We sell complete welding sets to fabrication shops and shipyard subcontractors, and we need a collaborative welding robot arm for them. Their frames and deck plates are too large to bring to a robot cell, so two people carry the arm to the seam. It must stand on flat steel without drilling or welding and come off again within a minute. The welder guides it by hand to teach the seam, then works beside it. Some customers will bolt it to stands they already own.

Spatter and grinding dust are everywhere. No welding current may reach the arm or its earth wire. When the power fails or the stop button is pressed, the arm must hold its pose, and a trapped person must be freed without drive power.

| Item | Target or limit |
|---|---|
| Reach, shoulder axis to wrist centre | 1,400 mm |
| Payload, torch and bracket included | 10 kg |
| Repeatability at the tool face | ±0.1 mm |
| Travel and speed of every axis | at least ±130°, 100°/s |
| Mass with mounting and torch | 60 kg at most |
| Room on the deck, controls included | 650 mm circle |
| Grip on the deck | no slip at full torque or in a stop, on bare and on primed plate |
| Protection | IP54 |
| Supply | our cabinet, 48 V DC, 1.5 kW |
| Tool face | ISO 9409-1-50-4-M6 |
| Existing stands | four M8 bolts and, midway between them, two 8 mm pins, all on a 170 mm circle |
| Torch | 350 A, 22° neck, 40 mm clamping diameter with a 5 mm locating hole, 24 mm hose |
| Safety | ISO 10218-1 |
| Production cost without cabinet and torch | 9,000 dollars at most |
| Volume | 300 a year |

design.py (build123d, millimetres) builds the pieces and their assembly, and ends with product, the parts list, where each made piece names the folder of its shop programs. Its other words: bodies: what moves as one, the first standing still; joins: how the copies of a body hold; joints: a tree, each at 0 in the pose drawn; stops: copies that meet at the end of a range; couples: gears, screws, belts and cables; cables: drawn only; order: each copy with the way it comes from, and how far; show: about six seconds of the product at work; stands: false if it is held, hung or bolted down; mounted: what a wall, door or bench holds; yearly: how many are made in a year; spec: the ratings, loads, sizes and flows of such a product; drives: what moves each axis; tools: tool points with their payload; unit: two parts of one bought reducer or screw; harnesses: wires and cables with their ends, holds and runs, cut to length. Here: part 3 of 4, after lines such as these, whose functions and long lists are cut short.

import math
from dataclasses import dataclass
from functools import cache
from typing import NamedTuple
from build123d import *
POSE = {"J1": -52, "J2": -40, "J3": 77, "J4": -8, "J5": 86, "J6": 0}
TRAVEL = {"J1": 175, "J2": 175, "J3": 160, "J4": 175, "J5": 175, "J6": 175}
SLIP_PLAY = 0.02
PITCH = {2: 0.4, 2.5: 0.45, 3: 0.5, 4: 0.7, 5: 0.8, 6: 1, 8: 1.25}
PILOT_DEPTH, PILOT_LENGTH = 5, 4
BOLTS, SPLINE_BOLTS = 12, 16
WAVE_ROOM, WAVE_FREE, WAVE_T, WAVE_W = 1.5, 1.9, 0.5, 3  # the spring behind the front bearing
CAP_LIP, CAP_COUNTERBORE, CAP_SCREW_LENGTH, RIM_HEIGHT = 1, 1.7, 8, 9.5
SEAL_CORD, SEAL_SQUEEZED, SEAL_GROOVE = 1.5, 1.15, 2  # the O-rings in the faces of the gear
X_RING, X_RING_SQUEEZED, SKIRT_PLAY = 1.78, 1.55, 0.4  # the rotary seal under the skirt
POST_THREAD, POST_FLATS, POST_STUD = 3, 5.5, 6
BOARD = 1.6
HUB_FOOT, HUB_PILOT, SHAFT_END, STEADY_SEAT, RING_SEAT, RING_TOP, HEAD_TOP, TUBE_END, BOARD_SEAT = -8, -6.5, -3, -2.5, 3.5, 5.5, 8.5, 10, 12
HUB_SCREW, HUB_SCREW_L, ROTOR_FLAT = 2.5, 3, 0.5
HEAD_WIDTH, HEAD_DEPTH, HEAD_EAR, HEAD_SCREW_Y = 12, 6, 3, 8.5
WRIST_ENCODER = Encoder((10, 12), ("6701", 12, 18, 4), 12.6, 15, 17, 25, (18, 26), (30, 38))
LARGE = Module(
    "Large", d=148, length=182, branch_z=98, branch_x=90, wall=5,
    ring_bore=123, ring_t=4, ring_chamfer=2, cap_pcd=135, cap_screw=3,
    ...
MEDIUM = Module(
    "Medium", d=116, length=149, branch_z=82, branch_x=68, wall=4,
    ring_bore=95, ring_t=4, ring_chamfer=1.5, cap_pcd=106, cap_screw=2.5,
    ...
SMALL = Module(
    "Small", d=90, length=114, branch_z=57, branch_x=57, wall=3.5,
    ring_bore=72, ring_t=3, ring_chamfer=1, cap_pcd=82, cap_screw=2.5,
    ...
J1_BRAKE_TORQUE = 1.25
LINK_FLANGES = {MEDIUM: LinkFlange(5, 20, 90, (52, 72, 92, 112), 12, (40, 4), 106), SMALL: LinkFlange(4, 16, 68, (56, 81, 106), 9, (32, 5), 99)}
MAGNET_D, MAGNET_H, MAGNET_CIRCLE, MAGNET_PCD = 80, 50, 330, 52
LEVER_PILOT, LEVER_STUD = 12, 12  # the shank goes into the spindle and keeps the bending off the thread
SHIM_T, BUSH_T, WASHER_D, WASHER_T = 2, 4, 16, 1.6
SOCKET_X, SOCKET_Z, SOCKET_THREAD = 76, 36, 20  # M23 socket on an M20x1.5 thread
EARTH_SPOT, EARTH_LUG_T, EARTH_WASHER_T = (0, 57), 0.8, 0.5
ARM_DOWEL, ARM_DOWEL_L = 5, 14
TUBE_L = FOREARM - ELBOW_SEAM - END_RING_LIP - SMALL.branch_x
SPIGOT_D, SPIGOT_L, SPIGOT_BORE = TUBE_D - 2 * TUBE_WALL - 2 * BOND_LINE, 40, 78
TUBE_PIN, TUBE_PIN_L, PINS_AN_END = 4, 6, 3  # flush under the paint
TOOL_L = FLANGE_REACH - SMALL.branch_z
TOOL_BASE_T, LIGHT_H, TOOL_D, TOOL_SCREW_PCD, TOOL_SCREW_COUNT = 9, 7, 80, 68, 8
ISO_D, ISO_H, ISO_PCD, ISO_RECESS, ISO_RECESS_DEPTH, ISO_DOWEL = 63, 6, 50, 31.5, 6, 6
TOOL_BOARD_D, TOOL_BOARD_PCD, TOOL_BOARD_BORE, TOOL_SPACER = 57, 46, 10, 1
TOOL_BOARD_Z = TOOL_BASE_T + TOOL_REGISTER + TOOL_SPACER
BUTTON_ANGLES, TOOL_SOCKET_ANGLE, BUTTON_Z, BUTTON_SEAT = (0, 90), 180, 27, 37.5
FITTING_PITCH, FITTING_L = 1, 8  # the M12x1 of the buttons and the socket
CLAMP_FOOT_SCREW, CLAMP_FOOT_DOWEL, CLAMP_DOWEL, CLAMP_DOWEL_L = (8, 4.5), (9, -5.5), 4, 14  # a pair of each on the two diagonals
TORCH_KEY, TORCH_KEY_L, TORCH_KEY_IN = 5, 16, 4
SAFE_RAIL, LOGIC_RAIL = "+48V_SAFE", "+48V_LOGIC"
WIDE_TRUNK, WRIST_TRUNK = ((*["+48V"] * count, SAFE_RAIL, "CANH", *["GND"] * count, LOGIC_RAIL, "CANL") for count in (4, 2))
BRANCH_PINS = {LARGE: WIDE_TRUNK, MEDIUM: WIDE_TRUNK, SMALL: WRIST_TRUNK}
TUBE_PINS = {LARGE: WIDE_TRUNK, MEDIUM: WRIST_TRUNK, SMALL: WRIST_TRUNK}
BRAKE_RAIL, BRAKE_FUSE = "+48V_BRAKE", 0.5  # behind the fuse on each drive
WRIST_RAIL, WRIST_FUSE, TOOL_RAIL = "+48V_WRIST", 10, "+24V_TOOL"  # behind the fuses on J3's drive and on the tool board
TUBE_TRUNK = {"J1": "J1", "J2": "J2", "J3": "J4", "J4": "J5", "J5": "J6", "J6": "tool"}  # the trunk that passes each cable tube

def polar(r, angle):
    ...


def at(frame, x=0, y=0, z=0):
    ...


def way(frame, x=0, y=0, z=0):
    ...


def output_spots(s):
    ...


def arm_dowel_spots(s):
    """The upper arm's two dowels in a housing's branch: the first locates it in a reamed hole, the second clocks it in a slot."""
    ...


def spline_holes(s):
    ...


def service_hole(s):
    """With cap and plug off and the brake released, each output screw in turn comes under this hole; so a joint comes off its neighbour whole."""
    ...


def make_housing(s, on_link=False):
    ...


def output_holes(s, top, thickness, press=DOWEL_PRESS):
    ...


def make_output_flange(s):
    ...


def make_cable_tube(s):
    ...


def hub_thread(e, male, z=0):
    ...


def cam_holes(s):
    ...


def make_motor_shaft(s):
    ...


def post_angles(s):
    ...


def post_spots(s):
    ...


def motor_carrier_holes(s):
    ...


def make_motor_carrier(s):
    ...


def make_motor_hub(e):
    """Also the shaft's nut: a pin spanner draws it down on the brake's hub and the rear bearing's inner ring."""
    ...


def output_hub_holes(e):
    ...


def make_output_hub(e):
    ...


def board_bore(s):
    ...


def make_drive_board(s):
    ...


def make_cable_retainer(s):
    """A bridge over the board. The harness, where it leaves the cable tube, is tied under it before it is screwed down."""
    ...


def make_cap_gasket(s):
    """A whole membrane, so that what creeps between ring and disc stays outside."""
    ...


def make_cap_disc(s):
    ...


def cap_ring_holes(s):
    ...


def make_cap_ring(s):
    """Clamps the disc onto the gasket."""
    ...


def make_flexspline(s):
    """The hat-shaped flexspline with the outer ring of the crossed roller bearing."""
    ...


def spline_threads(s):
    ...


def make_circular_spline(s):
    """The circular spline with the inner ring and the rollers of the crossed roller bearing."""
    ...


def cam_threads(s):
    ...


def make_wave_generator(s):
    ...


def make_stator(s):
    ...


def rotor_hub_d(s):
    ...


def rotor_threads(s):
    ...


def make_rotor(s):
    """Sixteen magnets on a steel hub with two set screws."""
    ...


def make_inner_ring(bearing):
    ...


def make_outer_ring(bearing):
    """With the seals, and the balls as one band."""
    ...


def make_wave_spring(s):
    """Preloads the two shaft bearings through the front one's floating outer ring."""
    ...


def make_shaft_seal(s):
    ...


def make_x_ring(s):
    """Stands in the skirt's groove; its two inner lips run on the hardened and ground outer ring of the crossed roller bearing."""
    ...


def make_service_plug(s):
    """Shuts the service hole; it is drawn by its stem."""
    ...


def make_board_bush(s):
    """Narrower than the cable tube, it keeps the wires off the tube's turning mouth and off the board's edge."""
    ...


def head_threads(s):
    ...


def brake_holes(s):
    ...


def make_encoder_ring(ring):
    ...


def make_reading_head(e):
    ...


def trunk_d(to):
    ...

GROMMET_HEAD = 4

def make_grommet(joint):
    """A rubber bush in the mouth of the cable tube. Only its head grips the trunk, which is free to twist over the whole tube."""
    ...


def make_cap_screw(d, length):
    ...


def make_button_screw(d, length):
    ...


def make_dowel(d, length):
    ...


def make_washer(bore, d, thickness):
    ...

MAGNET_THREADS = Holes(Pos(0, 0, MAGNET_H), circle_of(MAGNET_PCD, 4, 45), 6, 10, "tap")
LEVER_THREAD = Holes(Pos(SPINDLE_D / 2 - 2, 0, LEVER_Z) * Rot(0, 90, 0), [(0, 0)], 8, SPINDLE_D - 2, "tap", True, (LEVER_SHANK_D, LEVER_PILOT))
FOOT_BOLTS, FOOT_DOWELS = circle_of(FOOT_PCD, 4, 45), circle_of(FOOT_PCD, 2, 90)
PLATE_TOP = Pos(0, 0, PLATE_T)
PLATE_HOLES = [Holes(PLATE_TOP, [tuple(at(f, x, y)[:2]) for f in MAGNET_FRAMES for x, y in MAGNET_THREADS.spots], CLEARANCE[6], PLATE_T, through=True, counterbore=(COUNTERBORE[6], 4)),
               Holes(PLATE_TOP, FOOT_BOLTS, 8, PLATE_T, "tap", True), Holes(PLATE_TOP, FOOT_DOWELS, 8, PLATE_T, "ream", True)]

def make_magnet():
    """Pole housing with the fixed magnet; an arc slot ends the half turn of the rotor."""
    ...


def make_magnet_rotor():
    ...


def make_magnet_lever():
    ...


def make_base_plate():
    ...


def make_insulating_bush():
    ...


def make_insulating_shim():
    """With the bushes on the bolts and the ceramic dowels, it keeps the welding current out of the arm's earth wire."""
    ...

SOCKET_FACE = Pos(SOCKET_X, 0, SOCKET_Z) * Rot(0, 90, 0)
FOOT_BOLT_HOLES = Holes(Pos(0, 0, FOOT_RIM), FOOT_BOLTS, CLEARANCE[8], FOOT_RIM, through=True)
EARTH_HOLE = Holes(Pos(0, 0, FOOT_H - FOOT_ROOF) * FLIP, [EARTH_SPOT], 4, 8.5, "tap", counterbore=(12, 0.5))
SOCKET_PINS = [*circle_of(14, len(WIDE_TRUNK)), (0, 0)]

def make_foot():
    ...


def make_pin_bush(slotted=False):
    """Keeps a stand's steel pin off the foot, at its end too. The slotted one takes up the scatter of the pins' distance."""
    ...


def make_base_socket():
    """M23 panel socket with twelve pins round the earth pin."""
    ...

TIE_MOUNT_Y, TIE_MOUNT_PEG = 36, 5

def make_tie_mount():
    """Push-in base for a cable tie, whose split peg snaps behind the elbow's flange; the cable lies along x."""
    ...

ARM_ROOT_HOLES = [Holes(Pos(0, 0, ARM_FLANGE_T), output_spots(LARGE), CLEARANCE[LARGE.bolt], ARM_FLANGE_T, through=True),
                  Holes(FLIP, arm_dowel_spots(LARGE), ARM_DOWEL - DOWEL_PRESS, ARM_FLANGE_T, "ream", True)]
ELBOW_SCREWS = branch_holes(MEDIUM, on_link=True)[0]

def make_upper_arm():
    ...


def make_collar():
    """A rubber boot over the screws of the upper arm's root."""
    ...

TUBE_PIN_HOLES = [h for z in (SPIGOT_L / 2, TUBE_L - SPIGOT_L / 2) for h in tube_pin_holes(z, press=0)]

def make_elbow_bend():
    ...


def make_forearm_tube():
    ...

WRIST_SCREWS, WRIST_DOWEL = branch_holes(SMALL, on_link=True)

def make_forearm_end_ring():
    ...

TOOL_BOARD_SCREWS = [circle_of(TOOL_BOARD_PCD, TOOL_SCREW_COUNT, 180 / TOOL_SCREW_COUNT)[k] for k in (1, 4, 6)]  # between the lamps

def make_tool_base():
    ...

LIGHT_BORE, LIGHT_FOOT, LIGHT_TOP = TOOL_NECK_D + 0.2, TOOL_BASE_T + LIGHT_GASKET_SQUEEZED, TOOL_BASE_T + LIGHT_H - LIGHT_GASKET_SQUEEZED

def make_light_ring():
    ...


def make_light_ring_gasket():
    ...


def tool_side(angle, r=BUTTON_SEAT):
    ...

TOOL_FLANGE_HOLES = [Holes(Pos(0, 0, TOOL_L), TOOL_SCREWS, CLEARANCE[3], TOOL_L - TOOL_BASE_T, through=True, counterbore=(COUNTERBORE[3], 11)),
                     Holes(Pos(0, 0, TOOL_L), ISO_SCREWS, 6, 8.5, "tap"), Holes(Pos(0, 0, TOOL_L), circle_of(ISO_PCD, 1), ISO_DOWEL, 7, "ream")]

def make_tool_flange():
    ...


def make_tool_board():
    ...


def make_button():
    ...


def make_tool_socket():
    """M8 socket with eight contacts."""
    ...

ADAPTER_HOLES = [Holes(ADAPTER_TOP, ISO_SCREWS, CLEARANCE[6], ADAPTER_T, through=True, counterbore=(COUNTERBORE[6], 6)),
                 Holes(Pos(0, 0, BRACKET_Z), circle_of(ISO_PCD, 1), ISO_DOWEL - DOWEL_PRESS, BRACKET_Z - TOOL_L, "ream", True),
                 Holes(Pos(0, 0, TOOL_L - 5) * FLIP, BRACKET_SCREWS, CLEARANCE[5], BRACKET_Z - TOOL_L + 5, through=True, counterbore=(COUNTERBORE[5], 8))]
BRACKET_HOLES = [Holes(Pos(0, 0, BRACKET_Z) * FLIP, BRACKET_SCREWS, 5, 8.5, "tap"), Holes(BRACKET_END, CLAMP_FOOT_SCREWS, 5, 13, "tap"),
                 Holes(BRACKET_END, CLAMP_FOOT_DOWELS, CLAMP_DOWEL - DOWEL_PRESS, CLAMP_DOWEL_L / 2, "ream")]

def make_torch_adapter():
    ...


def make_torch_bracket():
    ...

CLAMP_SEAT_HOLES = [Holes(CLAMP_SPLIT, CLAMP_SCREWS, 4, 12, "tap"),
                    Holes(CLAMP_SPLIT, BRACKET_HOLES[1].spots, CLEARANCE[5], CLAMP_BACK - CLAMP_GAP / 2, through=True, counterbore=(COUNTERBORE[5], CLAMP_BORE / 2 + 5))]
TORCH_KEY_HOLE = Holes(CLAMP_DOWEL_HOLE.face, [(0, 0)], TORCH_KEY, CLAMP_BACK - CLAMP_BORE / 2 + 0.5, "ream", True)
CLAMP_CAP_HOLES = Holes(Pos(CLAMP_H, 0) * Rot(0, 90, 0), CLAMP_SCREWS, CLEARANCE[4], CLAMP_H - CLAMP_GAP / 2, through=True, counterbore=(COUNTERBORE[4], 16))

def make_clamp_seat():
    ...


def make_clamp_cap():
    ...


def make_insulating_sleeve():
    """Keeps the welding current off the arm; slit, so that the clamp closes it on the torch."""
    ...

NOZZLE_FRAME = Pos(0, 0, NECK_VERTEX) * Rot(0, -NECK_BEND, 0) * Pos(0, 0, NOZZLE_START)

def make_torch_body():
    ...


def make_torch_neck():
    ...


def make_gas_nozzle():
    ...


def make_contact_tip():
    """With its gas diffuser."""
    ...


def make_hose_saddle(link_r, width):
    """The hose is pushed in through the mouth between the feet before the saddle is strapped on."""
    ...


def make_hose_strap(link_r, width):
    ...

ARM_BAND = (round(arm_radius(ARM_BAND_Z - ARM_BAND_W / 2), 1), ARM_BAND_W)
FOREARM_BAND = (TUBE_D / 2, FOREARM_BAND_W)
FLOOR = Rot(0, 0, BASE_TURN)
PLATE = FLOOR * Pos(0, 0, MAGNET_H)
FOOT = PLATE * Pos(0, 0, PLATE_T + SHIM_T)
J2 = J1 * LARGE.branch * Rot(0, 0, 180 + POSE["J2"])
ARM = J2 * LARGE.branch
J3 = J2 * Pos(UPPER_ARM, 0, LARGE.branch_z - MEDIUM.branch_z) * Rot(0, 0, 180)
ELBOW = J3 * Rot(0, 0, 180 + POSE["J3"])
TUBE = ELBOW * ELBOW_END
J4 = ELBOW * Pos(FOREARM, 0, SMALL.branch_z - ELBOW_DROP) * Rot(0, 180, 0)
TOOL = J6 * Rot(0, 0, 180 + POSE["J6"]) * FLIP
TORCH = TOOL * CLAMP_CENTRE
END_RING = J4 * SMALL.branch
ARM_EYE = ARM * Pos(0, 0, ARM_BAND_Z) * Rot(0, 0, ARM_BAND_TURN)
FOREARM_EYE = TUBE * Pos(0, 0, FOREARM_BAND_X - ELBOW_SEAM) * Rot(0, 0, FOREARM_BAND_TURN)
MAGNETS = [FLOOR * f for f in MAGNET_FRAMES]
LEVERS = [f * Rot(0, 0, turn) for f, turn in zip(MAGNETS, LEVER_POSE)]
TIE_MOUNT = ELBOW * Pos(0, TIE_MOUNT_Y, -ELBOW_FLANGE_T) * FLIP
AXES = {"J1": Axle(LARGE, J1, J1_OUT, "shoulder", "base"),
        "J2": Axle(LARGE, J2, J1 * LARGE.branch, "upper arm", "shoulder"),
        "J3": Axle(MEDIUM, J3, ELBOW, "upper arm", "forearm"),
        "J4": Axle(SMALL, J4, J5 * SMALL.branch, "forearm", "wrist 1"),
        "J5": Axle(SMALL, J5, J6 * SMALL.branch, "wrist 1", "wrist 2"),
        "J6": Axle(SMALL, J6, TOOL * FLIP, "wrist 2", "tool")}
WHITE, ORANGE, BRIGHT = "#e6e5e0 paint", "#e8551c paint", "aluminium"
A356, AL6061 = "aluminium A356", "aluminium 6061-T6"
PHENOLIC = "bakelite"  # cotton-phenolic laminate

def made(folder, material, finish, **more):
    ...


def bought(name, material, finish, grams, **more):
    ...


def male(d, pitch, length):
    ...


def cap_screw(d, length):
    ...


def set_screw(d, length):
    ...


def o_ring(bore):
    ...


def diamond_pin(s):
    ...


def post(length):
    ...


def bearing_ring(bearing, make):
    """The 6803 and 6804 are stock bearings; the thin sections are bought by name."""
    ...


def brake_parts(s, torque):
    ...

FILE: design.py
@cache
def module_parts(s):
    """Each piece of a module: its shape, how it is got, what carries it (housing, rotor or output) and its places."""
    e, size, here = s.encoder, s.name.lower(), [Pos(0, 0, 0)]
    hubs = "wrist" if e is WRIST_ENCODER else "arm"
    gear = f"strain wave reducer, hat type, size {s.gear_size}, {s.ratio}:1, with crossed roller bearing"
    motor = f"frameless brushless motor {s.stator[1]} x {s.stack_l}, 48 V, {s.motor}, with 10k NTC and rotor hub"
    head, cap_z = head_threads(s).face, s.length - s.ring_t
    posts = [Rot(0, 0, angle) * Pos(s.carrier_pcd / 2, 0) for angle in post_angles(s)]

    def up(z, places=here):
        return [Pos(0, 0, z) * p for p in places]

    return {
        "housing": (make_housing(s, on_link=s is MEDIUM), made(f"{size}_housing", A356, WHITE), "housing", here),
        "output flange": (make_output_flange(s), made(f"{size}_output_flange", "aluminium 7075-T6", BRIGHT), "output", here),
        "cable tube": (make_cable_tube(s), made(f"{size}_cable_tube", "stainless steel 304", "stainless steel"), "output", here),
        "seam ring": (make_x_ring(s), bought(f"X-ring rotary seal {s.gear_d} x {X_RING}, NBR, PTFE-coated", "rubber NBR", "black rubber", s.gear_d / 100),
                      "housing", up(s.gland_z + SEAL_GROOVE / 2)),
        "flange O-ring": (*o_ring(s.face_rings[0]), "output", up(s.flange_t + SEAL_SQUEEZED / 2)),
        "deck O-ring": (*o_ring(s.face_rings[1]), "housing", up(s.gear_z - SEAL_SQUEEZED / 2)),
        "service plug": (make_service_plug(s), bought(f"pull plug for a {service_hole(s).d:g} mm hole, NBR", "rubber NBR", "black rubber", s.bolt / 5), "housing",
                         up(s.gear_z, [Pos(*polar(s.output_pcd / 2, 180 / BOLTS))])),
        "output dowel": (*diamond_pin(s), "output", up(-s.bolt - 2, [Pos(s.output_pcd / 2, 0)])),
        "flexspline": (make_flexspline(s), bought(gear, "steel", "steel", 0.5 * s.grams["gear"]), "output", here),
        "circular spline": (make_circular_spline(s), bought(gear, "steel", "steel", 0.4 * s.grams["gear"], threads=spline_threads(s).threads()), "housing", here),
        "wave generator": (make_wave_generator(s), bought(gear, "steel", "steel", 0.1 * s.grams["gear"], threads=cam_threads(s).threads()), "rotor", here),
        "output screw": (*cap_screw(s.bolt, s.output_screw_l), "output", output_holes(s, s.flange_t + s.outer_ring_l, 0)[0].seats()),
        "spline screw": (*cap_screw(s.bolt, s.spline_screw_l), "housing", spline_holes(s).seats()),
        "motor shaft": (make_motor_shaft(s), made(f"{size}_motor_shaft", "alloy steel 42CrMo4", "steel", threads=[hub_thread(e, True, s.encoder_z)]), "rotor", here),
        "cam screw": (*cap_screw(s.cam_screw, s.cam_screw_l), "rotor", cam_holes(s).seats()),
        "wave spring": (make_wave_spring(s), bought(f"wave washer for a {s.front[2]} mm bearing, {s.waves} waves, {s.preload} N at {WAVE_ROOM} mm", "spring steel", "steel", s.front[2] / 30, flexible=True),
                        "output", up(s.front_z - WAVE_ROOM)),
        "front bearing inner": (*bearing_ring(s.front, make_inner_ring), "rotor", up(s.front_z)),
        "front bearing outer": (*bearing_ring(s.front, make_outer_ring), "output", up(s.front_z)),
        "rear bearing inner": (*bearing_ring(s.rear, make_inner_ring), "rotor", up(s.rear_z)),
        "rear bearing outer": (*bearing_ring(s.rear, make_outer_ring), "housing", up(s.rear_z)),
        "shaft seal": (make_shaft_seal(s), bought("radial shaft seal {} x {} x {}, NBR".format(*s.seal), "rubber NBR", "black rubber", s.seal[0] / 4), "housing", here),
        "rotor": (make_rotor(s), bought(motor, "steel", "blackened steel", 0.22 * s.grams["motor"], threads=[h.threads()[0] for h in rotor_threads(s)]), "rotor", here),
        "rotor screw": (*set_screw(*s.rotor_screw), "rotor", [h.seats(s.rotor_screw[1] - ROTOR_FLAT - (rotor_hub_d(s) - s.rotor_bore) / 2)[0] for h in rotor_threads(s)]),
        "stator": (make_stator(s), bought(motor, "steel", "copper", 0.78 * s.grams["motor"]), "housing", here),
        "motor carrier": (make_motor_carrier(s), made(f"{size}_motor_carrier", AL6061, BRIGHT), "housing", here),
        "carrier screw": (*cap_screw(s.carrier_screw, s.carrier_screw_l), "housing", motor_carrier_holes(s)[0].seats()),
        **brake_parts(s, s.brake_torque),
        "brake screw": (*cap_screw(s.brake_screw, s.brake_screw_l), "housing", brake_holes(s).seats()),
        "motor encoder hub": (make_motor_hub(e), made(f"{hubs}_motor_hub", AL6061, BRIGHT, threads=[hub_thread(e, False)]), "rotor", up(s.encoder_z)),
        "tube bearing inner": (*bearing_ring(e.steady, make_inner_ring), "output", up(s.encoder_z + STEADY_SEAT)),
        "tube bearing outer": (*bearing_ring(e.steady, make_outer_ring), "rotor", up(s.encoder_z + STEADY_SEAT)),
        "output encoder hub": (make_output_hub(e), made(f"{hubs}_output_hub", AL6061, BRIGHT), "output", up(s.encoder_z)),
        "hub screw": (*set_screw(HUB_SCREW, HUB_SCREW_L), "output",
                      up(s.encoder_z, [h.seats(HUB_SCREW_L - (e.output_ring[0] - e.tube[1] + SLIP_PLAY) / 2)[0] for h in output_hub_holes(e)])),
        "motor encoder ring": (make_encoder_ring(e.motor_ring), bought("magnetic encoder ring {} x {}".format(*e.motor_ring), "ferrite", "dark grey plastic", 5), "rotor", up(s.encoder_z)),
        "output encoder ring": (make_encoder_ring(e.output_ring), bought("magnetic nonius encoder ring {} x {}".format(*e.output_ring), "ferrite", "dark grey plastic", 4), "output", up(s.encoder_z)),
        "reading head": (make_reading_head(e), bought(f"two-track encoder reading head for rings to {e.motor_ring[1]}, SPI, 3.3 V", "PBT", "black plastic", 4), "housing", [head]),
        "head screw": (*cap_screw(2, 6), "housing", head_threads(s).seats(HEAD_EAR)),
        "board post": (*post(s.brake_l + BOARD_SEAT), "housing", up(s.brake_z, posts)),
        "drive board": (make_drive_board(s), made(f"{size}_drive_board", "FR4", "green"), "housing", up(s.board_z)),
        "board bush": (make_board_bush(s), bought(f"open snap bush for a {board_bore(s)} mm hole", "PA6", "black plastic", 0.3, flexible=True), "housing", up(s.board_z)),
        "retainer post": (*post(s.retainer_post), "housing", up(s.board_z + BOARD, posts[1:])),
        "cable retainer": (make_cable_retainer(s), made(f"{size}_cable_retainer", AL6061, BRIGHT), "housing", up(s.retainer_z)),
        "post screw": (make_button_screw(3, 6), {"bought": "ISO7380 M3x6"}, "housing", up(s.board_z + BOARD, posts[:1]) + up(s.retainer_z + s.retainer_t, posts[1:])),
        "cap gasket": (make_cap_gasket(s), made(f"{size}_cap_gasket", "foam", "black rubber"), "housing", up(s.end_z)),
        "cap disc": (make_cap_disc(s), made(f"{size}_cap_disc", "aluminium 5052-H32", WHITE), "housing", up(cap_z)),
        "cap ring": (make_cap_ring(s), made(f"{size}_cap_ring", AL6061, ORANGE), "housing", here),
        "cap screw": (make_button_screw(s.cap_screw, CAP_SCREW_LENGTH), {"bought": f"ISO7380 M{s.cap_screw}x{CAP_SCREW_LENGTH}"}, "housing", cap_ring_holes(s).seats()),
    }


@cache
def own_parts(joint):
    """Where a joint differs from its module: J1's brake, and J4's housing, the same casting drilled for the forearm."""
    if joint == "J4":
        return {"housing": (make_housing(SMALL, on_link=True), made("j4_housing", A356, WHITE), "housing", [Pos(0, 0, 0)])}
    return brake_parts(LARGE, J1_BRAKE_TORQUE) if joint == "J1" else {}


def joint_parts(joint):
    return {**module_parts(AXES[joint].module), **own_parts(joint)}


def sharing(s, part):
    return [joint for joint, a in AXES.items() if a.module is s and part not in own_parts(joint)]


def in_joint(joint, part):
    shape, _, carrier, places = joint_parts(joint)[part]
    return [(AXES[joint].output if carrier == "output" else AXES[joint].housing) * p * shape for p in places]


def in_joints(s, part):
    """The copies of a module's piece in all joints that share it."""
    return [copy for joint in sharing(s, part) for copy in in_joint(joint, part)]


def copies(joint, *parts):
    """The names of these pieces' copies in one joint."""
    s, names = AXES[joint].module, []
    for part in parts:
        owner, k = (joint, 0) if part in own_parts(joint) else (s.name, sharing(s, part).index(joint))
        count = len(joint_parts(joint)[part][3])
        names += [f"{owner} {part}-{k * count + i + 1}" for i in range(count)]
    return names


def one(joint, part):
    return copies(joint, part)[0]


def numbered(name, count):
    return [f"{name}-{i + 1}" for i in range(count)]


if __name__ == "__main__":
    magnet, magnet_rotor, lever, bush = make_magnet(), make_magnet_rotor(), make_magnet_lever(), make_insulating_bush()
    button, light_gasket = make_button(), make_light_ring_gasket()
    large_grommet, small_grommet, mouths = make_grommet("J1"), make_grommet("J4"), {joint: a.output * Pos(0, 0, -PILOT_LENGTH) for joint, a in AXES.items()}
    assembly = Compound(children=[
        PLATE * make_base_plate(),  # Base plate-1
        *[f * magnet for f in MAGNETS],  # Magnet
        *[f * magnet_rotor for f in LEVERS],  # Magnet rotor
        *[f * LEVER_THREAD.seats()[0] * lever for f in LEVERS],  # Magnet lever
        *[PLATE * p * make_cap_screw(6, 16) for p in PLATE_HOLES[0].seats()],  # Magnet screw
        PLATE * PLATE_TOP * make_insulating_shim(),  # Insulating shim-1
        *[FOOT * Pos(x, y, -12) * make_dowel(8 - SLIP_PLAY, 20) for x, y in FOOT_DOWELS],  # Foot dowel
        FOOT * make_foot(),  # Foot-1
        FOOT * Pos(*FOOT_DOWELS[0]) * make_pin_bush(),  # Pin bush-1
        FOOT * Pos(*FOOT_DOWELS[1]) * make_pin_bush(slotted=True),  # Slotted pin bush-1
        *[FOOT * p * bush for p in FOOT_BOLT_HOLES.seats()],  # Insulating bush
        *[FOOT * p * make_washer(8.4, WASHER_D, WASHER_T) for p in FOOT_BOLT_HOLES.seats(BUSH_T)],  # Foot washer
        *[FOOT * p * make_cap_screw(8, 35) for p in FOOT_BOLT_HOLES.seats(BUSH_T + WASHER_T)],  # Foot bolt
        FOOT * SOCKET_FACE * make_base_socket(),  # Base socket-1
        FOOT * EARTH_HOLE.seats()[0] * make_washer(4.3, 8, EARTH_WASHER_T),  # Earth washer-1
        FOOT * EARTH_HOLE.seats(EARTH_LUG_T + EARTH_WASHER_T)[0] * make_cap_screw(4, 8),  # Earth screw-1
        TIE_MOUNT * make_tie_mount(),  # Tie mount-1
        *[mouths[joint] * large_grommet for joint in ("J1", "J2")],  # Large grommet
        mouths["J3"] * make_grommet("J3"),  # Medium grommet-1
        *[mouths[joint] * small_grommet for joint in ("J4", "J5")],  # Small grommet
        mouths["J6"] * make_grommet("J6"),  # Tool grommet-1
        *in_joint("J1", "brake"),  # J1 brake
        *in_joint("J1", "brake disc"),  # J1 brake disc
        *in_joint("J4", "housing"),  # J4 housing
        *in_joints(LARGE, "housing"),  # Large housing
        *in_joints(LARGE, "output flange"),  # Large output flange
        *in_joints(LARGE, "cable tube"),  # Large cable tube
        *in_joints(LARGE, "seam ring"),  # Large seam ring
        *in_joints(LARGE, "flange O-ring"),  # Large flange O-ring
        *in_joints(LARGE, "deck O-ring"),  # Large deck O-ring
        *in_joints(LARGE, "service plug"),  # Large service plug
        *in_joints(LARGE, "output dowel"),  # Large output dowel
        *in_joints(LARGE, "flexspline"),  # Large flexspline
        *in_joints(LARGE, "circular spline"),  # Large circular spline
        *in_joints(LARGE, "wave generator"),  # Large wave generator
        *in_joints(LARGE, "output screw"),  # Large output screw
        *in_joints(LARGE, "spline screw"),  # Large spline screw
        *in_joints(LARGE, "motor shaft"),  # Large motor shaft
        *in_joints(LARGE, "cam screw"),  # Large cam screw
        *in_joints(LARGE, "wave spring"),  # Large wave spring
        *in_joints(LARGE, "front bearing inner"),  # Large front bearing inner
        *in_joints(LARGE, "front bearing outer"),  # Large front bearing outer
        *in_joints(LARGE, "rear bearing inner"),  # Large rear bearing inner
        *in_joints(LARGE, "rear bearing outer"),  # Large rear bearing outer
        *in_joints(LARGE, "shaft seal"),  # Large shaft seal

        *in_joints(LARGE, "rotor"),  # Large rotor
        *in_joints(LARGE, "rotor screw"),  # Large rotor screw
        *in_joints(LARGE, "stator"),  # Large stator
        *in_joints(LARGE, "motor carrier"),  # Large motor carrier
        *in_joints(LARGE, "carrier screw"),  # Large carrier screw
        *in_joints(LARGE, "brake"),  # Large brake
        *in_joints(LARGE, "brake disc"),  # Large brake disc
        *in_joints(LARGE, "brake screw"),  # Large brake screw
        *in_joints(LARGE, "motor encoder hub"),  # Large motor encoder hub
        *in_joints(LARGE, "tube bearing inner"),  # Large tube bearing inner
        *in_joints(LARGE, "tube bearing outer"),  # Large tube bearing outer
        *in_joints(LARGE, "output encoder hub"),  # Large output encoder hub
        *in_joints(LARGE, "hub screw"),  # Large hub screw
        *in_joints(LARGE, "motor encoder ring"),  # Large motor encoder ring
        *in_joints(LARGE, "output encoder ring"),  # Large output encoder ring
        *in_joints(LARGE, "reading head"),  # Large reading head
        *in_joints(LARGE, "head screw"),  # Large head screw
        *in_joints(LARGE, "board post"),  # Large board post
        *in_joints(LARGE, "drive board"),  # Large drive board
        *in_joints(LARGE, "board bush"),  # Large board bush
        *in_joints(LARGE, "retainer post"),  # Large retainer post
        *in_joints(LARGE, "cable retainer"),  # Large cable retainer
        *in_joints(LARGE, "post screw"),  # Large post screw
        *in_joints(LARGE, "cap gasket"),  # Large cap gasket
        *in_joints(LARGE, "cap disc"),  # Large cap disc
        *in_joints(LARGE, "cap ring"),  # Large cap ring
        *in_joints(LARGE, "cap screw"),  # Large cap screw
        *in_joints(MEDIUM, "housing"),  # Medium housing
        *in_joints(MEDIUM, "output flange"),  # Medium output flange
        *in_joints(MEDIUM, "cable tube"),  # Medium cable tube
        *in_joints(MEDIUM, "seam ring"),  # Medium seam ring
        *in_joints(MEDIUM, "flange O-ring"),  # Medium flange O-ring
        *in_joints(MEDIUM, "deck O-ring"),  # Medium deck O-ring
        *in_joints(MEDIUM, "service plug"),  # Medium service plug
        *in_joints(MEDIUM, "output dowel"),  # Medium output dowel
        *in_joints(MEDIUM, "flexspline"),  # Medium flexspline
        *in_joints(MEDIUM, "circular spline"),  # Medium circular spline
        *in_joints(MEDIUM, "wave generator"),  # Medium wave generator
        *in_joints(MEDIUM, "output screw"),  # Medium output screw
        *in_joints(MEDIUM, "spline screw"),  # Medium spline screw
        *in_joints(MEDIUM, "motor shaft"),  # Medium motor shaft
        *in_joints(MEDIUM, "cam screw"),  # Medium cam screw
        *in_joints(MEDIUM, "wave spring"),  # Medium wave spring
        *in_joints(MEDIUM, "front bearing inner"),  # Medium front bearing inner
        *in_joints(MEDIUM, "front bearing outer"),  # Medium front bearing outer
        *in_joints(MEDIUM, "rear bearing inner"),  # Medium rear bearing inner
        *in_joints(MEDIUM, "rear bearing outer"),  # Medium rear bearing outer
        *in_joints(MEDIUM, "shaft seal"),  # Medium shaft seal
        *in_joints(MEDIUM, "rotor"),  # Medium rotor
        *in_joints(MEDIUM, "rotor screw"),  # Medium rotor screw
        *in_joints(MEDIUM, "stator"),  # Medium stator
        *in_joints(MEDIUM, "motor carrier"),  # Medium motor carrier
        *in_joints(MEDIUM, "carrier screw"),  # Medium carrier screw
        *in_joints(MEDIUM, "brake"),  # Medium brake
        *in_joints(MEDIUM, "brake disc"),  # Medium brake disc
        *in_joints(MEDIUM, "brake screw"),  # Medium brake screw
        *in_joints(MEDIUM, "motor encoder hub"),  # Medium motor encoder hub
        *in_joints(MEDIUM, "tube bearing inner"),  # Medium tube bearing inner
        *in_joints(MEDIUM, "tube bearing outer"),  # Medium tube bearing outer
        *in_joints(MEDIUM, "output encoder hub"),  # Medium output encoder hub
        *in_joints(MEDIUM, "hub screw"),  # Medium hub screw
        *in_joints(MEDIUM, "motor encoder ring"),  # Medium motor encoder ring
        *in_joints(MEDIUM, "output encoder ring"),  # Medium output encoder ring
        *in_joints(MEDIUM, "reading head"),  # Medium reading head
        *in_joints(MEDIUM, "head screw"),  # Medium head screw
        *in_joints(MEDIUM, "board post"),  # Medium board post
        *in_joints(MEDIUM, "drive board"),  # Medium drive board
        *in_joints(MEDIUM, "board bush"),  # Medium board bush
        *in_joints(MEDIUM, "retainer post"),  # Medium retainer post
        *in_joints(MEDIUM, "cable retainer"),  # Medium cable retainer
        *in_joints(MEDIUM, "post screw"),  # Medium post screw
        *in_joints(MEDIUM, "cap gasket"),  # Medium cap gasket
        *in_joints(MEDIUM, "cap disc"),  # Medium cap disc
        *in_joints(MEDIUM, "cap ring"),  # Medium cap ring
        *in_joints(MEDIUM, "cap screw"),  # Medium cap screw
        *in_joints(SMALL, "housing"),  # Small housing
        *in_joints(SMALL, "output flange"),  # Small output flange
        *in_joints(SMALL, "cable tube"),  # Small cable tube
        *in_joints(SMALL, "seam ring"),  # Small seam ring
        *in_joints(SMALL, "flange O-ring"),  # Small flange O-ring
        *in_joints(SMALL, "deck O-ring"),  # Small deck O-ring
        *in_joints(SMALL, "service plug"),  # Small service plug
        *in_joints(SMALL, "output dowel"),  # Small output dowel
        *in_joints(SMALL, "flexspline"),  # Small flexspline
        *in_joints(SMALL, "circular spline"),  # Small circular spline
        *in_joints(SMALL, "wave generator"),  # Small wave generator
        *in_joints(SMALL, "output screw"),  # Small output screw
        *in_joints(SMALL, "spline screw"),  # Small spline screw
        *in_joints(SMALL, "motor shaft"),  # Small motor shaft
        *in_joints(SMALL, "cam screw"),  # Small cam screw
        *in_joints(SMALL, "wave spring"),  # Small wave spring
        *in_joints(SMALL, "front bearing inner"),  # Small front bearing inner
        *in_joints(SMALL, "front bearing outer"),  # Small front bearing outer
        *in_joints(SMALL, "rear bearing inner"),  # Small rear bearing inner
        *in_joints(SMALL, "rear bearing outer"),  # Small rear bearing outer
        *in_joints(SMALL, "shaft seal"),  # Small shaft seal
        *in_joints(SMALL, "rotor"),  # Small rotor
        *in_joints(SMALL, "rotor screw"),  # Small rotor screw
        *in_joints(SMALL, "stator"),  # Small stator
        *in_joints(SMALL, "motor carrier"),  # Small motor carrier
        *in_joints(SMALL, "carrier screw"),  # Small carrier screw
        *in_joints(SMALL, "brake"),  # Small brake
        *in_joints(SMALL, "brake disc"),  # Small brake disc
        *in_joints(SMALL, "brake screw"),  # Small brake screw
        *in_joints(SMALL, "motor encoder hub"),  # Small motor encoder hub
        *in_joints(SMALL, "tube bearing inner"),  # Small tube bearing inner
        *in_joints(SMALL, "tube bearing outer"),  # Small tube bearing outer
        *in_joints(SMALL, "output encoder hub"),  # Small output encoder hub
        *in_joints(SMALL, "hub screw"),  # Small hub screw
        *in_joints(SMALL, "motor encoder ring"),  # Small motor encoder ring
        *in_joints(SMALL, "output encoder ring"),  # Small output encoder ring
        *in_joints(SMALL, "reading head"),  # Small reading head
        *in_joints(SMALL, "head screw"),  # Small head screw
        *in_joints(SMALL, "board post"),  # Small board post
        *in_joints(SMALL, "drive board"),  # Small drive board
        *in_joints(SMALL, "board bush"),  # Small board bush
        *in_joints(SMALL, "retainer post"),  # Small retainer post
        *in_joints(SMALL, "cable retainer"),  # Small cable retainer
        *in_joints(SMALL, "post screw"),  # Small post screw
        *in_joints(SMALL, "cap gasket"),  # Small cap gasket
        *in_joints(SMALL, "cap disc"),  # Small cap disc
        *in_joints(SMALL, "cap ring"),  # Small cap ring
        *in_joints(SMALL, "cap screw"),  # Small cap screw
        ARM * make_upper_arm(),  # Upper arm-1
        *[ARM * p * make_cap_screw(5, 20) for p in ARM_ROOT_HOLES[0].seats()],  # Arm root screw
        *[J3 * p * make_cap_screw(*LINK_FLANGES[MEDIUM][:2]) for p in ELBOW_SCREWS.seats()],  # Arm top screw
        *[f * s.branch * Pos(x, y, -ARM_DOWEL_L / 2) * make_dowel(ARM_DOWEL, ARM_DOWEL_L) for f, s in ((J2, LARGE), (J3, MEDIUM)) for x, y in arm_dowel_spots(s)],  # Arm dowel
        ARM * make_collar(),  # Collar-1
        ELBOW * make_elbow_bend(),  # Elbow bend-1
        TUBE * make_forearm_tube(),  # Forearm tube-1
        END_RING * make_forearm_end_ring(),  # Forearm end ring-1
        *[TUBE * h.seats(-TUBE_PIN_L)[0] * make_dowel(TUBE_PIN, TUBE_PIN_L) for h in TUBE_PIN_HOLES],  # Forearm pin
        *[J4 * p * make_cap_screw(*LINK_FLANGES[SMALL][:2]) for p in WRIST_SCREWS.seats()],  # Forearm screw
        END_RING * Pos(SMALL.output_pcd / 2, 0, -5) * make_dowel(3, 12),  # Forearm dowel-1
        TOOL * make_tool_base(),  # Tool base-1
        *[TOOL * Pos(x, y, TOOL_BOARD_Z - TOOL_SPACER) * make_washer(2.7, 5, TOOL_SPACER) for x, y in TOOL_BOARD_SCREWS],  # Tool board spacer
        TOOL * Pos(0, 0, TOOL_BOARD_Z) * make_tool_board(),  # Tool board-1
        *[TOOL * Pos(x, y, TOOL_BOARD_Z + BOARD) * make_button_screw(2.5, 6) for x, y in TOOL_BOARD_SCREWS],  # Tool board screw
        *[TOOL * Pos(0, 0, z) * light_gasket for z in (TOOL_BASE_T, LIGHT_TOP)],  # Light ring gasket
        TOOL * make_light_ring(),  # Light ring-1
        TOOL * make_tool_flange(),  # Tool flange-1
        *[TOOL * p * make_cap_screw(3, 35) for p in TOOL_FLANGE_HOLES[0].seats()],  # Tool flange screw
        *[TOOL * tool_side(angle) * button for angle in BUTTON_ANGLES],  # Button
        TOOL * tool_side(TOOL_SOCKET_ANGLE) * make_tool_socket(),  # Tool socket-1
        TOOL * Pos(ISO_PCD / 2, 0, TOOL_L - 7) * make_dowel(ISO_DOWEL, 14),  # Adapter dowel-1
        TOOL * make_torch_adapter(),  # Torch adapter-1
        *[TOOL * p * make_cap_screw(6, 16) for p in ADAPTER_HOLES[0].seats()],  # Adapter screw
        TOOL * make_torch_bracket(),  # Torch bracket-1
        *[TOOL * p * make_cap_screw(5, 16) for p in ADAPTER_HOLES[2].seats()],  # Bracket screw
        TORCH * make_clamp_seat(),  # Clamp seat-1
        *[TORCH * p * make_cap_screw(5, 16) for p in CLAMP_SEAT_HOLES[1].seats()],  # Clamp seat screw
        *[TOOL * p * make_dowel(CLAMP_DOWEL, CLAMP_DOWEL_L) for p in BRACKET_HOLES[2].seats(-CLAMP_DOWEL_L / 2)],  # Clamp dowel
        TORCH * TORCH_KEY_HOLE.seats(-TORCH_KEY_L)[0] * make_dowel(TORCH_KEY - SLIP_PLAY, TORCH_KEY_L),  # Torch key-1
        TORCH * make_clamp_cap(),  # Clamp cap-1
        *[TORCH * p * make_cap_screw(4, 20) for p in CLAMP_CAP_HOLES.seats()],  # Clamp screw
        TORCH * make_insulating_sleeve(),  # Insulating sleeve-1
        TORCH * make_torch_body(),  # Torch body-1
        TORCH * make_torch_neck(),  # Torch neck-1
        TORCH * NOZZLE_FRAME * make_contact_tip(),  # Contact tip-1
        TORCH * NOZZLE_FRAME * make_gas_nozzle(),  # Gas nozzle-1
        ARM_EYE * make_hose_saddle(*ARM_BAND),  # Upper arm saddle-1
        ARM_EYE * make_hose_strap(*ARM_BAND),  # Upper arm strap-1
        FOREARM_EYE * make_hose_saddle(*FOREARM_BAND),  # Forearm saddle-1
        FOREARM_EYE * make_hose_strap(*FOREARM_BAND),  # Forearm strap-1
    ])

# On bare steel the four hold 460 N m about J1 and 1860 N m against tipping. Primer halves both; on every deck the controller keeps J1 under 150 N m.
MAGNET_UNIT = f"switchable permanent magnet {MAGNET_D} x {MAGNET_H}, 4 kN, with detent"
TORCH_UNIT = "MIG/MAG robot torch 350 A, air-cooled, 22 degree neck"
PIECES = {
    "Base plate": made("base_plate", AL6061, "#2e2e30 paint"),
    "Magnet": bought(MAGNET_UNIT, "steel", "blackened steel", 1500, threads=MAGNET_THREADS.threads()),
    "Magnet rotor": bought(MAGNET_UNIT, "steel", "blackened steel", 400, threads=LEVER_THREAD.threads()),
    "Magnet lever": made("magnet_lever", "free-cutting steel 11SMnPb30", "blackened steel", threads=[male(8, PITCH[8], LEVER_STUD)]),
    "Magnet screw": {"bought": "ISO4762 M6x16"},
    "Insulating shim": made("insulating_shim", PHENOLIC, "black plastic"),
    "Foot dowel": bought("zirconia dowel pin 8 f7 x 20", "ceramic", "white plastic", 6),
    "Foot": made("foot", A356, WHITE),
    "Pin bush": made("pin_bush", PHENOLIC, "black plastic"),
    "Slotted pin bush": made("slotted_pin_bush", PHENOLIC, "black plastic"),
    "Insulating bush": bought("insulating flanged bush for M8, glass-epoxy", "glass-epoxy", "black plastic", 1.5),
    "Foot washer": {"bought": "ISO7089 M8"},
    "Foot bolt": {"bought": "ISO4762 M8x35"},
    "Base socket": bought("M23 panel socket, 12 pins of 8 A and earth, IP67, M20x1.5", "brass", "dark grey paint", 60, threads=[male(SOCKET_THREAD, 1.5, 10)]),
    "Earth washer": bought("serrated lock washer DIN 6798 A 4.3", "spring steel", "zinc steel", 0.2),
    "Earth screw": {"bought": "ISO4762 M4x8"},
    **{f"{size} grommet": bought(f"rubber cable bush {AXES[joint].module.encoder.tube[0]} x {trunk_d(TUBE_TRUNK[joint]):g}", "rubber NBR", "black rubber", 1)
       for size, joint in (("Large", "J1"), ("Medium", "J3"), ("Small", "J4"), ("Tool", "J6"))},
    "Tie mount": bought(f"push-in cable tie mount for a {TIE_MOUNT_PEG} mm hole", "PA6", "white plastic", 1),
    **{f"{s.name} {part}": row[1] for s in (LARGE, MEDIUM, SMALL) for part, row in module_parts(s).items()},
    **{f"{joint} {part}": row[1] for joint in AXES for part, row in own_parts(joint).items()},
    "Upper arm": made("upper_arm", A356, WHITE),
    "Arm root screw": {"bought": "ISO4762 M5x20"},
    "Arm top screw": {"bought": "ISO4762 M5x20"},
    "Arm dowel": {"bought": f"ISO2338 {ARM_DOWEL}x{ARM_DOWEL_L}"},
    "Collar": made("collar", "rubber EPDM", "#8b8d93 plastic"),
    "Elbow bend": made("elbow_bend", A356, WHITE),
    "Forearm tube": made("forearm_tube", AL6061, WHITE),
    "Forearm end ring": made("forearm_end_ring", AL6061, WHITE),
    "Forearm pin": {"bought": f"ISO2338 {TUBE_PIN}x{TUBE_PIN_L}", "finish": WHITE},
    "Forearm screw": {"bought": "ISO4762 M4x16"},
    "Forearm dowel": {"bought": "ISO2338 3x12"},
    "Tool base": made("tool_base", AL6061, BRIGHT),
    "Tool board spacer": bought("nylon spacer 2.7 x 5 x 1", "PA6", "white plastic", 0.1),
    "Tool board": made("tool_board", "FR4", "green"),
    "Tool board screw": {"bought": "ISO7380 M2.5x6"},
    "Light ring gasket": made("light_ring_gasket", "silicone", "clear"),
    "Light ring": made("light_ring", "PC", "#bfeedd plastic"),
    "Tool flange": made("tool_flange", AL6061, BRIGHT),
    "Tool flange screw": {"bought": "ISO4762 M3x35"},
    "Button": bought("flush push button 12 mm, IP67, with leads", "stainless steel", "stainless steel", 6, threads=[male(12, FITTING_PITCH, FITTING_L)]),
    "Tool socket": bought("M8 panel socket, 8 pins, IP67, with leads", "brass", "blackened steel", 7, threads=[male(12, FITTING_PITCH, FITTING_L)]),
    "Adapter dowel": {"bought": "ISO2338 6x14"},
    "Torch adapter": made("torch_adapter", AL6061, BRIGHT),
    "Adapter screw": {"bought": "ISO4762 M6x16"},
    "Torch bracket": made("torch_bracket", AL6061, BRIGHT),
    "Bracket screw": {"bought": "ISO4762 M5x16"},
    "Clamp seat": made("clamp_seat", AL6061, BRIGHT),
    "Clamp seat screw": {"bought": "ISO4762 M5x16"},
    "Clamp dowel": {"bought": f"ISO2338 {CLAMP_DOWEL}x{CLAMP_DOWEL_L}"},
    "Torch key": bought(f"zirconia dowel pin {TORCH_KEY} f7 x {TORCH_KEY_L}", "ceramic", "white plastic", 2),
    "Clamp cap": made("clamp_cap", AL6061, BRIGHT),
    "Clamp screw": {"bought": "ISO4762 M4x20"},
    "Insulating sleeve": made("insulating_sleeve", PHENOLIC, "black plastic"),
    "Torch body": bought(TORCH_UNIT, "PA6-GF30", "#3c403f plastic", 620),
    "Torch neck": bought(TORCH_UNIT, "stainless steel", "stainless steel", 230),
    "Contact tip": bought(TORCH_UNIT, "copper", "copper", 45),
    "Gas nozzle": bought(TORCH_UNIT, "copper", "steel", 85),
    "Upper arm saddle": made("upper_arm_saddle", "PA12", "black plastic"),
    "Upper arm strap": bought("hook-and-loop strap 50 mm, rubber-backed", "fabric", "black fabric", 30),
    "Forearm saddle": made("forearm_saddle", "PA12", "black plastic"),
    "Forearm strap": bought("hook-and-loop strap 25 mm, rubber-backed", "fabric", "black fabric", 12),
}

# ================================================================ bodies, joins and drives
TORCH_COPIES = ["Torch body-1", "Torch neck-1", "Contact tip-1", "Gas nozzle-1"]
BODIES = {
    "base": ["Base plate-1", "Foot-1"],
    "shoulder": [],
    "upper arm": ["Upper arm-1", "Collar-1", "Upper arm saddle-1", "Upper arm strap-1", *numbered("Arm root screw", BOLTS), *numbered("Arm top screw", len(ELBOW_SCREWS.spots)), *numbered("Arm dowel", 4)],
    "forearm": ["Elbow bend-1", "Tie mount-1", "Forearm tube-1", "Forearm end ring-1", "Forearm dowel-1", "Forearm saddle-1", "Forearm strap-1",
                *numbered("Forearm screw", len(WRIST_SCREWS.spots)), *numbered("Forearm pin", 2 * PINS_AN_END)],
    "wrist 1": [],
    "wrist 2": [],
    "tool": ["Tool base-1", "Tool board-1", "Light ring-1", "Tool flange-1", "Tool socket-1", "Adapter dowel-1", "Torch adapter-1", "Torch bracket-1", "Clamp seat-1", "Clamp cap-1",
             "Insulating sleeve-1", "Torch key-1", *numbered("Clamp dowel", 2), *TORCH_COPIES,
             *numbered("Tool board spacer", 3), *numbered("Tool board screw", 3), *numbered("Tool flange screw", TOOL_SCREW_COUNT), *numbered("Button", 2),
             *numbered("Light ring gasket", 2), *numbered("Adapter screw", 4), *numbered("Bracket screw", 2), *numbered("Clamp seat screw", 2), *numbered("Clamp screw", 4)],
    **{f"{joint} rotor": [] for joint in AXES},
    **{f"lever {k}": [f"Magnet rotor-{k}", f"Magnet lever-{k}"] for k in range(1, 5)},
}
GROMMETS = dict(zip(AXES, [*numbered("Large grommet", 2), "Medium grommet-1", *numbered("Small grommet", 2), "Tool grommet-1"]))
for joint, axle in AXES.items():
    BODIES[axle.output_body].append(GROMMETS[joint])
    for part, (_, _, carrier, _) in module_parts(axle.module).items():
        BODIES[{"housing": axle.housing_body, "output": axle.output_body, "rotor": f"{joint} rotor"}[carrier]] += copies(joint, part)

# Glue is retaining compound on the small round seats, and heat-cured epoxy on the stators and in the forearm. No bond has to be broken to take a joint apart.
# All threads but that of the earth screw go together with threadlocker, weak on the caps and medium elsewhere, which no join names
MODULE_JOINS = [
    ("cable tube", "output flange", "glue"), ("output dowel", "output flange", "press"), ("shaft seal", "housing", "press"),
    ("service plug", "housing", "press"), ("board bush", "drive board", "snap"), ("front bearing inner", "motor shaft", "press"),
    ("rear bearing outer", "motor carrier", "press"), ("tube bearing outer", "motor encoder hub", "press"), ("stator", "motor carrier", "glue"),
    ("motor encoder ring", "motor encoder hub", "glue"), ("output encoder ring", "output encoder hub", "glue")]
JOINS = [
    *[[*copies(joint, a, b), how] for joint in AXES for a, b, how in MODULE_JOINS],
    *[[grommet, one(joint, "cable tube"), "press"] for joint, grommet in GROMMETS.items()],
    *[[pin, "Base plate-1", "glue"] for pin in numbered("Foot dowel", 2)],
    ["Pin bush-1", "Foot-1", "glue"], ["Slotted pin bush-1", "Foot-1", "glue"],
    *[[pin, "Upper arm-1", "press"] for pin in numbered("Arm dowel", 4)],
    ["Forearm dowel-1", "Forearm end ring-1", "press"], ["Adapter dowel-1", "Torch adapter-1", "press"],
    *[[pin, "Torch bracket-1", "press"] for pin in numbered("Clamp dowel", 2)], ["Torch key-1", "Clamp seat-1", "glue"],
    *[[pin, "Elbow bend-1" if k < PINS_AN_END else "Forearm end ring-1", "press"] for k, pin in enumerate(numbered("Forearm pin", 2 * PINS_AN_END))],
    ["Forearm tube-1", "Elbow bend-1", "glue"], ["Forearm end ring-1", "Forearm tube-1", "glue"], ["Tie mount-1", "Elbow bend-1", "snap"],
    ["Collar-1", "Upper arm-1", "press"],  # the rubber holds by its own stretch
    ["Clamp seat-1", "Insulating sleeve-1", "clamp"], ["Clamp cap-1", "Insulating sleeve-1", "clamp"], ["Insulating sleeve-1", "Torch body-1", "clamp"],
    # The straps are drawn tight and closed by hook and loop
    ["Upper arm strap-1", "Upper arm-1", "tie"], ["Upper arm strap-1", "Upper arm saddle-1", "tie"],
    ["Forearm strap-1", "Forearm tube-1", "tie"], ["Forearm strap-1", "Forearm saddle-1", "tie"]]

# At the joint: motor torque x ratio x efficiency (0.79, in the wrist 0.65), within the gear's average and peak limits; degrees a second.
RATINGS = {LARGE: dict(rated=281, peak=459, speed=120), MEDIUM: dict(rated=138, peak=204, speed=180), SMALL: dict(rated=31, peak=70, speed=180)}
HOUSING_TURNS = ("J1", "J2")  # in the other joints the housing stands and the output turns


def hinge(name, on, moves, frame, z=0, **more):
    return {"name": name, "type": "hinge", "on": on, "moves": moves, "at": at(frame, z=z), "axis": way(frame, z=1), **more}


def axle_hinges(joint):
    a = AXES[joint]
    on, moves = (a.output_body, a.housing_body) if joint in HOUSING_TURNS else (a.housing_body, a.output_body)
    return [hinge(joint, on, moves, a.housing, a.module.gear_z / 2, range=[-TRAVEL[joint] - POSE[joint], TRAVEL[joint] - POSE[joint]]),
            hinge(f"{joint} rotor", a.housing_body, f"{joint} rotor", a.housing, a.module.rear_z)]


# ================================================================ order of assembly
def put(names, frame=None, travel=60, x=0, y=0, z=1):
    step = {"put": [names] if isinstance(names, str) else names}
    return step if frame is None else {**step, "from": way(frame, x, y, z), "travel": travel}


def sidelong(name, frame, spots, lift, skew=0):
    """Fasteners that are brought in from the side, each over its hole, and lowered."""
    return [{"put": [copy], "path": [[lift * c for c in way(frame, z=1)], [25 * c for c in way(frame, x, y)], [250 * c for c in way(frame * Rot(0, 0, skew), x, y)]]}
            for copy, (x, y) in zip(numbered(name, len(spots)), spots)]


def group(name, *steps):
    return {"group": name, "steps": list(steps)}


def from_inside(name, joint, holes):
    """The screws of a link's flange come down through the cap's opening beside the shaft, and go outward into their holes."""
    s, frame = AXES[joint][:2]
    steps, length = [], LINK_FLANGES[s].screw_l
    for copy, seat in zip(numbered(name, len(holes.spots)), holes.seats()):
        x, y, _ = seat.position
        moves = [(-length - 1, 0, 0), (0, math.copysign(s.rotor_bore / 2 + 6, y) - y, 0), (length - x, 0, 0), (0, 0, s.length)]
        steps.append({"put": [copy], "path": [list((frame * Pos(*move)).position - frame.position) for move in moves]})
    return steps


def joint_steps(joint, *link, before_drive=()):
    """A joint is stacked on its neighbour from the cap side. link: the steps that screw a long link to its housing while this is empty."""
    s, frame = AXES[joint][:2]

    def first(*parts):
        return put(copies(joint, *parts))

    def down(*parts):
        return put(copies(joint, *parts), frame, s.length + 30)

    def upward(*parts):
        return put(copies(joint, *parts), frame, s.length, z=-1)

    def inward(part, carrier, holes):
        return [{"put": [copy], "path": [[10 * c for c in way(carrier * h.face, z=1)], [s.length * c for c in way(frame, z=1)]]} for copy, h in zip(copies(joint, part), holes)]

    def built(name, *steps):
        return [group(f"{joint} {name}", *steps), put(f"@{joint} {name}", frame, s.length + 30)]

    screws = copies(joint, "post screw")
    return [
        *built("output", first("output flange"), down("cable tube"), down("output dowel"), down("wave spring"), put(GROMMETS[joint], frame, z=-1)),
        *built("gear", first("flexspline", "circular spline", "wave generator"), upward("motor shaft"), upward("cam screw"), upward("front bearing inner", "front bearing outer"),
               upward("flange O-ring"), down("deck O-ring")),
        down("output screw"),
        *built("housing", first("housing"), down("shaft seal"), upward("service plug"), upward("seam ring")),
        down("spline screw"), *link, down("rotor"), *inward("rotor screw", frame, rotor_threads(s)),
        *built("motor", first("motor carrier"), down("rear bearing inner", "rear bearing outer"), upward("stator")),
        down("carrier screw"), down("board post"), down("brake", "brake disc"), down("brake screw"),
        *built("motor encoder", first("motor encoder hub"), down("tube bearing inner", "tube bearing outer"), down("motor encoder ring")),
        *built("output encoder", first("output encoder hub"), down("output encoder ring")), *inward("hub screw", AXES[joint].output, output_hub_holes(s.encoder)),
        down("reading head"), down("head screw"), *before_drive, *built("drive", first("drive board"), down("board bush")),
        put(screws[:1], frame), down("retainer post"), down("cable retainer"), put(screws[1:], frame)]


def cap_steps(joint):
    return [put(copies(joint, part), AXES[joint].housing, 20) for part in ("cap gasket", "cap disc", "cap ring", "cap screw")]


FOREARM_STEPS = group(
    "forearm", put("Elbow bend-1"),
    {"put": ["Tie mount-1"], "path": [[15 * c for c in way(ELBOW, z=-1)], [TIE_MOUNT_Y * c for c in way(ELBOW, y=-1)], [50 * c for c in way(ELBOW, z=1)]]},
    put("Forearm tube-1", TUBE), put("Forearm end ring-1", TUBE),
    *[put(pin, TUBE * h.face, 20) for pin, h in zip(numbered("Forearm pin", 2 * PINS_AN_END), TUBE_PIN_HOLES)], put("Forearm dowel-1", TUBE))
UPPER_ARM_STEPS = group("dowelled arm", put("Upper arm-1"), put(["Arm dowel-1", "Arm dowel-2"], ARM, z=-1), put(["Arm dowel-3", "Arm dowel-4"], ARM))
ARM_STEPS = [
    group("arm and wrist",
          put("Tool base-1"), put(numbered("Tool board spacer", 3), TOOL), put("Tool board-1", TOOL), put(numbered("Tool board screw", 3), TOOL),
          *joint_steps("J6"), *joint_steps("J5"),
          *joint_steps("J4", FOREARM_STEPS, put("@forearm", END_RING), *from_inside("Forearm screw", "J4", WRIST_SCREWS)),
          *joint_steps("J3", UPPER_ARM_STEPS, put("@dowelled arm", ARM, z=-1), *from_inside("Arm top screw", "J3", ELBOW_SCREWS))),
    put("@arm and wrist", ARM), *sidelong("Arm root screw", ARM, output_spots(LARGE), 25),
    {"put": ["Collar-1"], "in_place": "threaded"}]  # it waits on the arm from before the elbow is bolted on, and is now drawn down
ORDER = [
    put("Base plate-1"),
    *[put([f"Magnet-{k}", f"Magnet rotor-{k}"], FLOOR, z=-1) for k in range(1, 5)],
    put(numbered("Magnet screw", 16), FLOOR), put(numbered("Foot dowel", 2), FLOOR), put("Insulating shim-1", FLOOR),
    group("foot", put("Foot-1"), put(["Pin bush-1", "Slotted pin bush-1"], FOOT, z=-1), put("Base socket-1", FOOT * SOCKET_FACE), put("Earth washer-1", FOOT, 80, z=-1), put("Earth screw-1", FOOT, 80, z=-1), *joint_steps("J1")),
    put("@foot", FLOOR), *sidelong("Insulating bush", FOOT, FOOT_BOLTS, 22, 50), *sidelong("Foot washer", FOOT, FOOT_BOLTS, 5, 50), *sidelong("Foot bolt", FOOT, FOOT_BOLTS, 37, 50),
    *[put(f"Magnet lever-{k + 1}", f * LEVER_THREAD.face, 30) for k, f in enumerate(LEVERS)],
    *joint_steps("J2", before_drive=ARM_STEPS),
    put("Light ring gasket-1", TOOL), put("Light ring-1", TOOL), put("Light ring gasket-2", TOOL),
    group("tool flange", put("Tool flange-1"), *[put(name, TOOL * tool_side(angle), 20) for name, angle in zip(("Button-1", "Button-2", "Tool socket-1"), (*BUTTON_ANGLES, TOOL_SOCKET_ANGLE))]),
    put("@tool flange", TOOL), put(numbered("Tool flange screw", TOOL_SCREW_COUNT), TOOL),
    *[step for joint in AXES for step in cap_steps(joint)],
    group("torch bracket", put("Torch adapter-1"), put("Adapter dowel-1", TOOL, z=-1), put("Torch bracket-1", TOOL), put(numbered("Bracket screw", 2), TOOL, z=-1),
          *[put(names, TORCH, x=1, z=0) for names in (numbered("Clamp dowel", 2), "Clamp seat-1", numbered("Clamp seat screw", 2), "Torch key-1")]),
    put("@torch bracket", TOOL), put(numbered("Adapter screw", 4), TOOL),
    group("torch", put(TORCH_COPIES), put("Insulating sleeve-1", TORCH, 200, z=-1)),
    put("@torch", TORCH, x=1, z=0), put("Clamp cap-1", TORCH, x=1, z=0), put(numbered("Clamp screw", 4), TORCH, x=1, z=0),
    put("Upper arm saddle-1", ARM_EYE, 30, x=1, z=0), {"put": ["Upper arm strap-1"], "in_place": "wound"},
    put("Forearm saddle-1", FOREARM_EYE, 30, x=1, z=0), {"put": ["Forearm strap-1"], "in_place": "wound"}]

# ================================================================ wiring
# Three 48 V rails come from the control box (1.5 kW, with the brake chopper) through the M23 socket in the foot. The trunk takes them, with their
#   common return and the twisted CAN pair, from drive to drive through the cable tubes.
# Motor rail, fuse 30 A: 4 x AWG18 silicone a pole (16 A each) as far as J3, whose drive has a 10 A fuse for the wrist's 2 x AWG20 (12 A each).
#   It bears J2 (17 A) and J3 (12.7 A) at their rated torque and full speed together; the planner keeps the sum of all axes within it.
# Safety rail, fuse 2 A, AWG26: behind a 0.5 A fuse on each drive it feeds the brake, and holds Q8 on, through which the gate drivers get their 12 V.
# Logic rail, fuse 2 A, AWG26: each drive steps it down to 12 V and on to 3.3 V. The tool board takes only this rail, and makes 3.3 V, and 24 V
#   for the light ring and, through a resettable 1.1 A fuse, for the tool socket.
# The stop button opens the motor rail's contactor and the safety rail's relay. No motor can feed the safety rail, so the gates go dead and the
#   brakes shut whatever the processors do. To free a trapped person, a hold-to-run key on the box feeds the safety rail with the contactor open,
#   and the chosen brake is let off without drive power, J2's and J3's in short pulses. When the mains fail, a battery in the box feeds
#   the logic rail and, through the key alone, the safety rail.
# In each joint: motor <- three half bridges, socket J3, motor leads; thermistor in the winding -> U1, socket J6, which stops the arm at 110 C;
#   brake (48 V 0.17 A, shut by its springs; held open at half voltage, 2 W) <- Q7, socket J4, brake leads;
#   reading head of both encoders (3.3 V) -> SPI of U1, socket J5, encoder lead.
# At the tool end: buttons -> J3 and J4 of the tool board; M8 socket <-> J2. The protective earth ends on the foot. There is no fan.
MOTOR_LEADS = {LARGE: (16, 14), MEDIUM: (18, 10.5), SMALL: (22, 3)}  # AWG, amps
COLOURS = {SAFE_RAIL: "orange", LOGIC_RAIL: "violet", BRAKE_RAIL: "red",
           "+48V": "red", "GND": "black", "CANH": "yellow", "CANL": "green", "U": "red", "V": "yellow", "W": "blue", "BRAKE": "blue", "+3V3": "red", "SCK": "yellow", "MISO": "green",
           "CS_MOTOR": "white", "CS_OUTPUT": "grey", "AI": "white", "AO": "brown", "DI1": "green", "DI0": "yellow", TOOL_RAIL: "grey", "DO1": "pink", "DO0": "blue"}
# Free lengths: from the tube's socket to the retainer, on through the tube to the grommet, from the branch's socket to the post, and the units' leads.
LEADS = {LARGE: dict(loop=57, tube=200, drop=32, motor=70, sensor=80, brake=50, encoder=60),
         MEDIUM: dict(loop=47, tube=162, drop=29, motor=62, sensor=75, brake=50, encoder=50),
         SMALL: dict(loop=32, tube=128, drop=29, motor=58, sensor=70, brake=50, encoder=50)}
TRUNK_LENGTH = {"J1": 100, "J2": 84, "J3": 670, "J4": 625, "J5": 58, "J6": 58, "tool": 46}


class Leg(NamedTuple):
    """One end of a trunk harness: its nets by pin, its ends, its holds, its runs, the end or hold where these stop, and the points on from there."""
    pins: tuple
    ends: dict
    holds: dict
    runs: list
    last: str
    onward: list


def plug(board, ref, **more):
    return {"board": board, "ref": ref, **more}


def trunk_plug(joint, ref, after=None, **more):
    board = one(joint, "drive board")
    return plug(board, ref, keyed="its length reaches only its own socket", after=after or f"@{joint} drive", **more)


def tube_leg(joint):
    """Tied under the housing's retainer and gripped outside the output flange, the wires lie loose in the cable tube and twist along it."""
    s, f = AXES[joint][:2]
    (x, y), bar, top = s.tube_socket, post_spots(s)[1][0], s.retainer_z - trunk_d(TUBE_TRUNK[joint]) / 2 - 0.3
    holds = {"retainer": {"tie": one(joint, "cable retainer"), "at": at(f, bar, 0, top), "along": way(f, x=1), "after": one(joint, "retainer post")},
             "grommet": {"by": GROMMETS[joint], "at": at(f, z=-PILOT_LENGTH - GROMMET_HEAD / 2), "along": way(f, z=-1)}}
    runs = [["tube", LEADS[s]["loop"], at(f, bar - 0.75 * y, y / 2, (top + s.board_z) / 2 + 3), "retainer"],
            ["retainer", LEADS[s]["tube"], at(f, z=s.board_z), at(f, z=s.deck_z), "grommet"]]
    return Leg(TUBE_PINS[s], {"tube": trunk_plug(joint, "J1", fitted_in_place=True)}, holds, runs, "grommet", [])


def branch_leg(joint, to, plugged, tied=None):
    """From its plug the trunk turns down past the board's rim. A short one is held by the next grommet; a long one is tied to the post under the board."""
    s, f = AXES[joint][:2]
    beside, ends = (s.board_d + trunk_d(to)) / 2 + 1, {"branch": trunk_plug(joint, "J2", plugged)}
    rim, mouth = at(f, beside, 0, s.board_z), at(f * s.branch, z=-PILOT_LENGTH - GROMMET_HEAD - 2)
    if not tied:
        return Leg(BRANCH_PINS[s], ends, {}, [], "branch", [rim, mouth])
    post = {"tie": one(joint, "board post"), "at": at(f, *polar((s.carrier_pcd + POST_FLATS + trunk_d(to)) / 2 + 0.3, s.first_post), s.encoder_z + 2), "along": way(f, z=-1), "after": tied}
    return Leg(BRANCH_PINS[s], ends, {"post": post}, [["branch", LEADS[s]["drop"], at(f, *polar(beside, s.first_post), s.board_z), "post"]], "post", [mouth])


def foot_leg():
    stub, ring = FOOT * SOCKET_FACE * Pos(0, 0, -10), FOOT * EARTH_HOLE.seats(EARTH_WASHER_T)[0]
    pins = {str(k): at(stub, x, y) for k, (x, y) in enumerate(SOCKET_PINS, 1)}
    ends = {"socket": {"on": "Base socket-1", "by": "solder", "at": at(stub), "out": way(FOOT, x=-1), "pins": pins, "after": "@J1 output"},
            "earth": {"on": "Earth screw-1", "by": "ring M4", "at": at(ring), "out": way(FOOT, y=1), "row": way(FOOT, z=-1), "after": "@J1 output"}}
    return Leg(WIDE_TRUNK, ends, {}, [["socket", 105, at(FOOT, 25, -8, 42), at(FOOT, 2, -28, 58), "earth"]], "socket", [at(FOOT, 12, 0, 48)])

def elbow_leg():
    """J3's end of the forearm harness, which is tied again in the elbow bend."""
    leg = tube_leg("J3")
    mount = {"tie": "Tie mount-1", "at": at(TIE_MOUNT, z=5.3 + trunk_d("J4") / 2), "along": way(TIE_MOUNT, x=1), "after": "@forearm"}
    run = ["grommet", 120, at(ELBOW, -10, 3, -40), at(ELBOW, -28, 24, -36), "mount"]
    return leg._replace(holds={**leg.holds, "mount": mount}, runs=[*leg.runs, run], last="mount", onward=[at(TUBE), at(TUBE, z=TUBE_L - SPIGOT_L)])
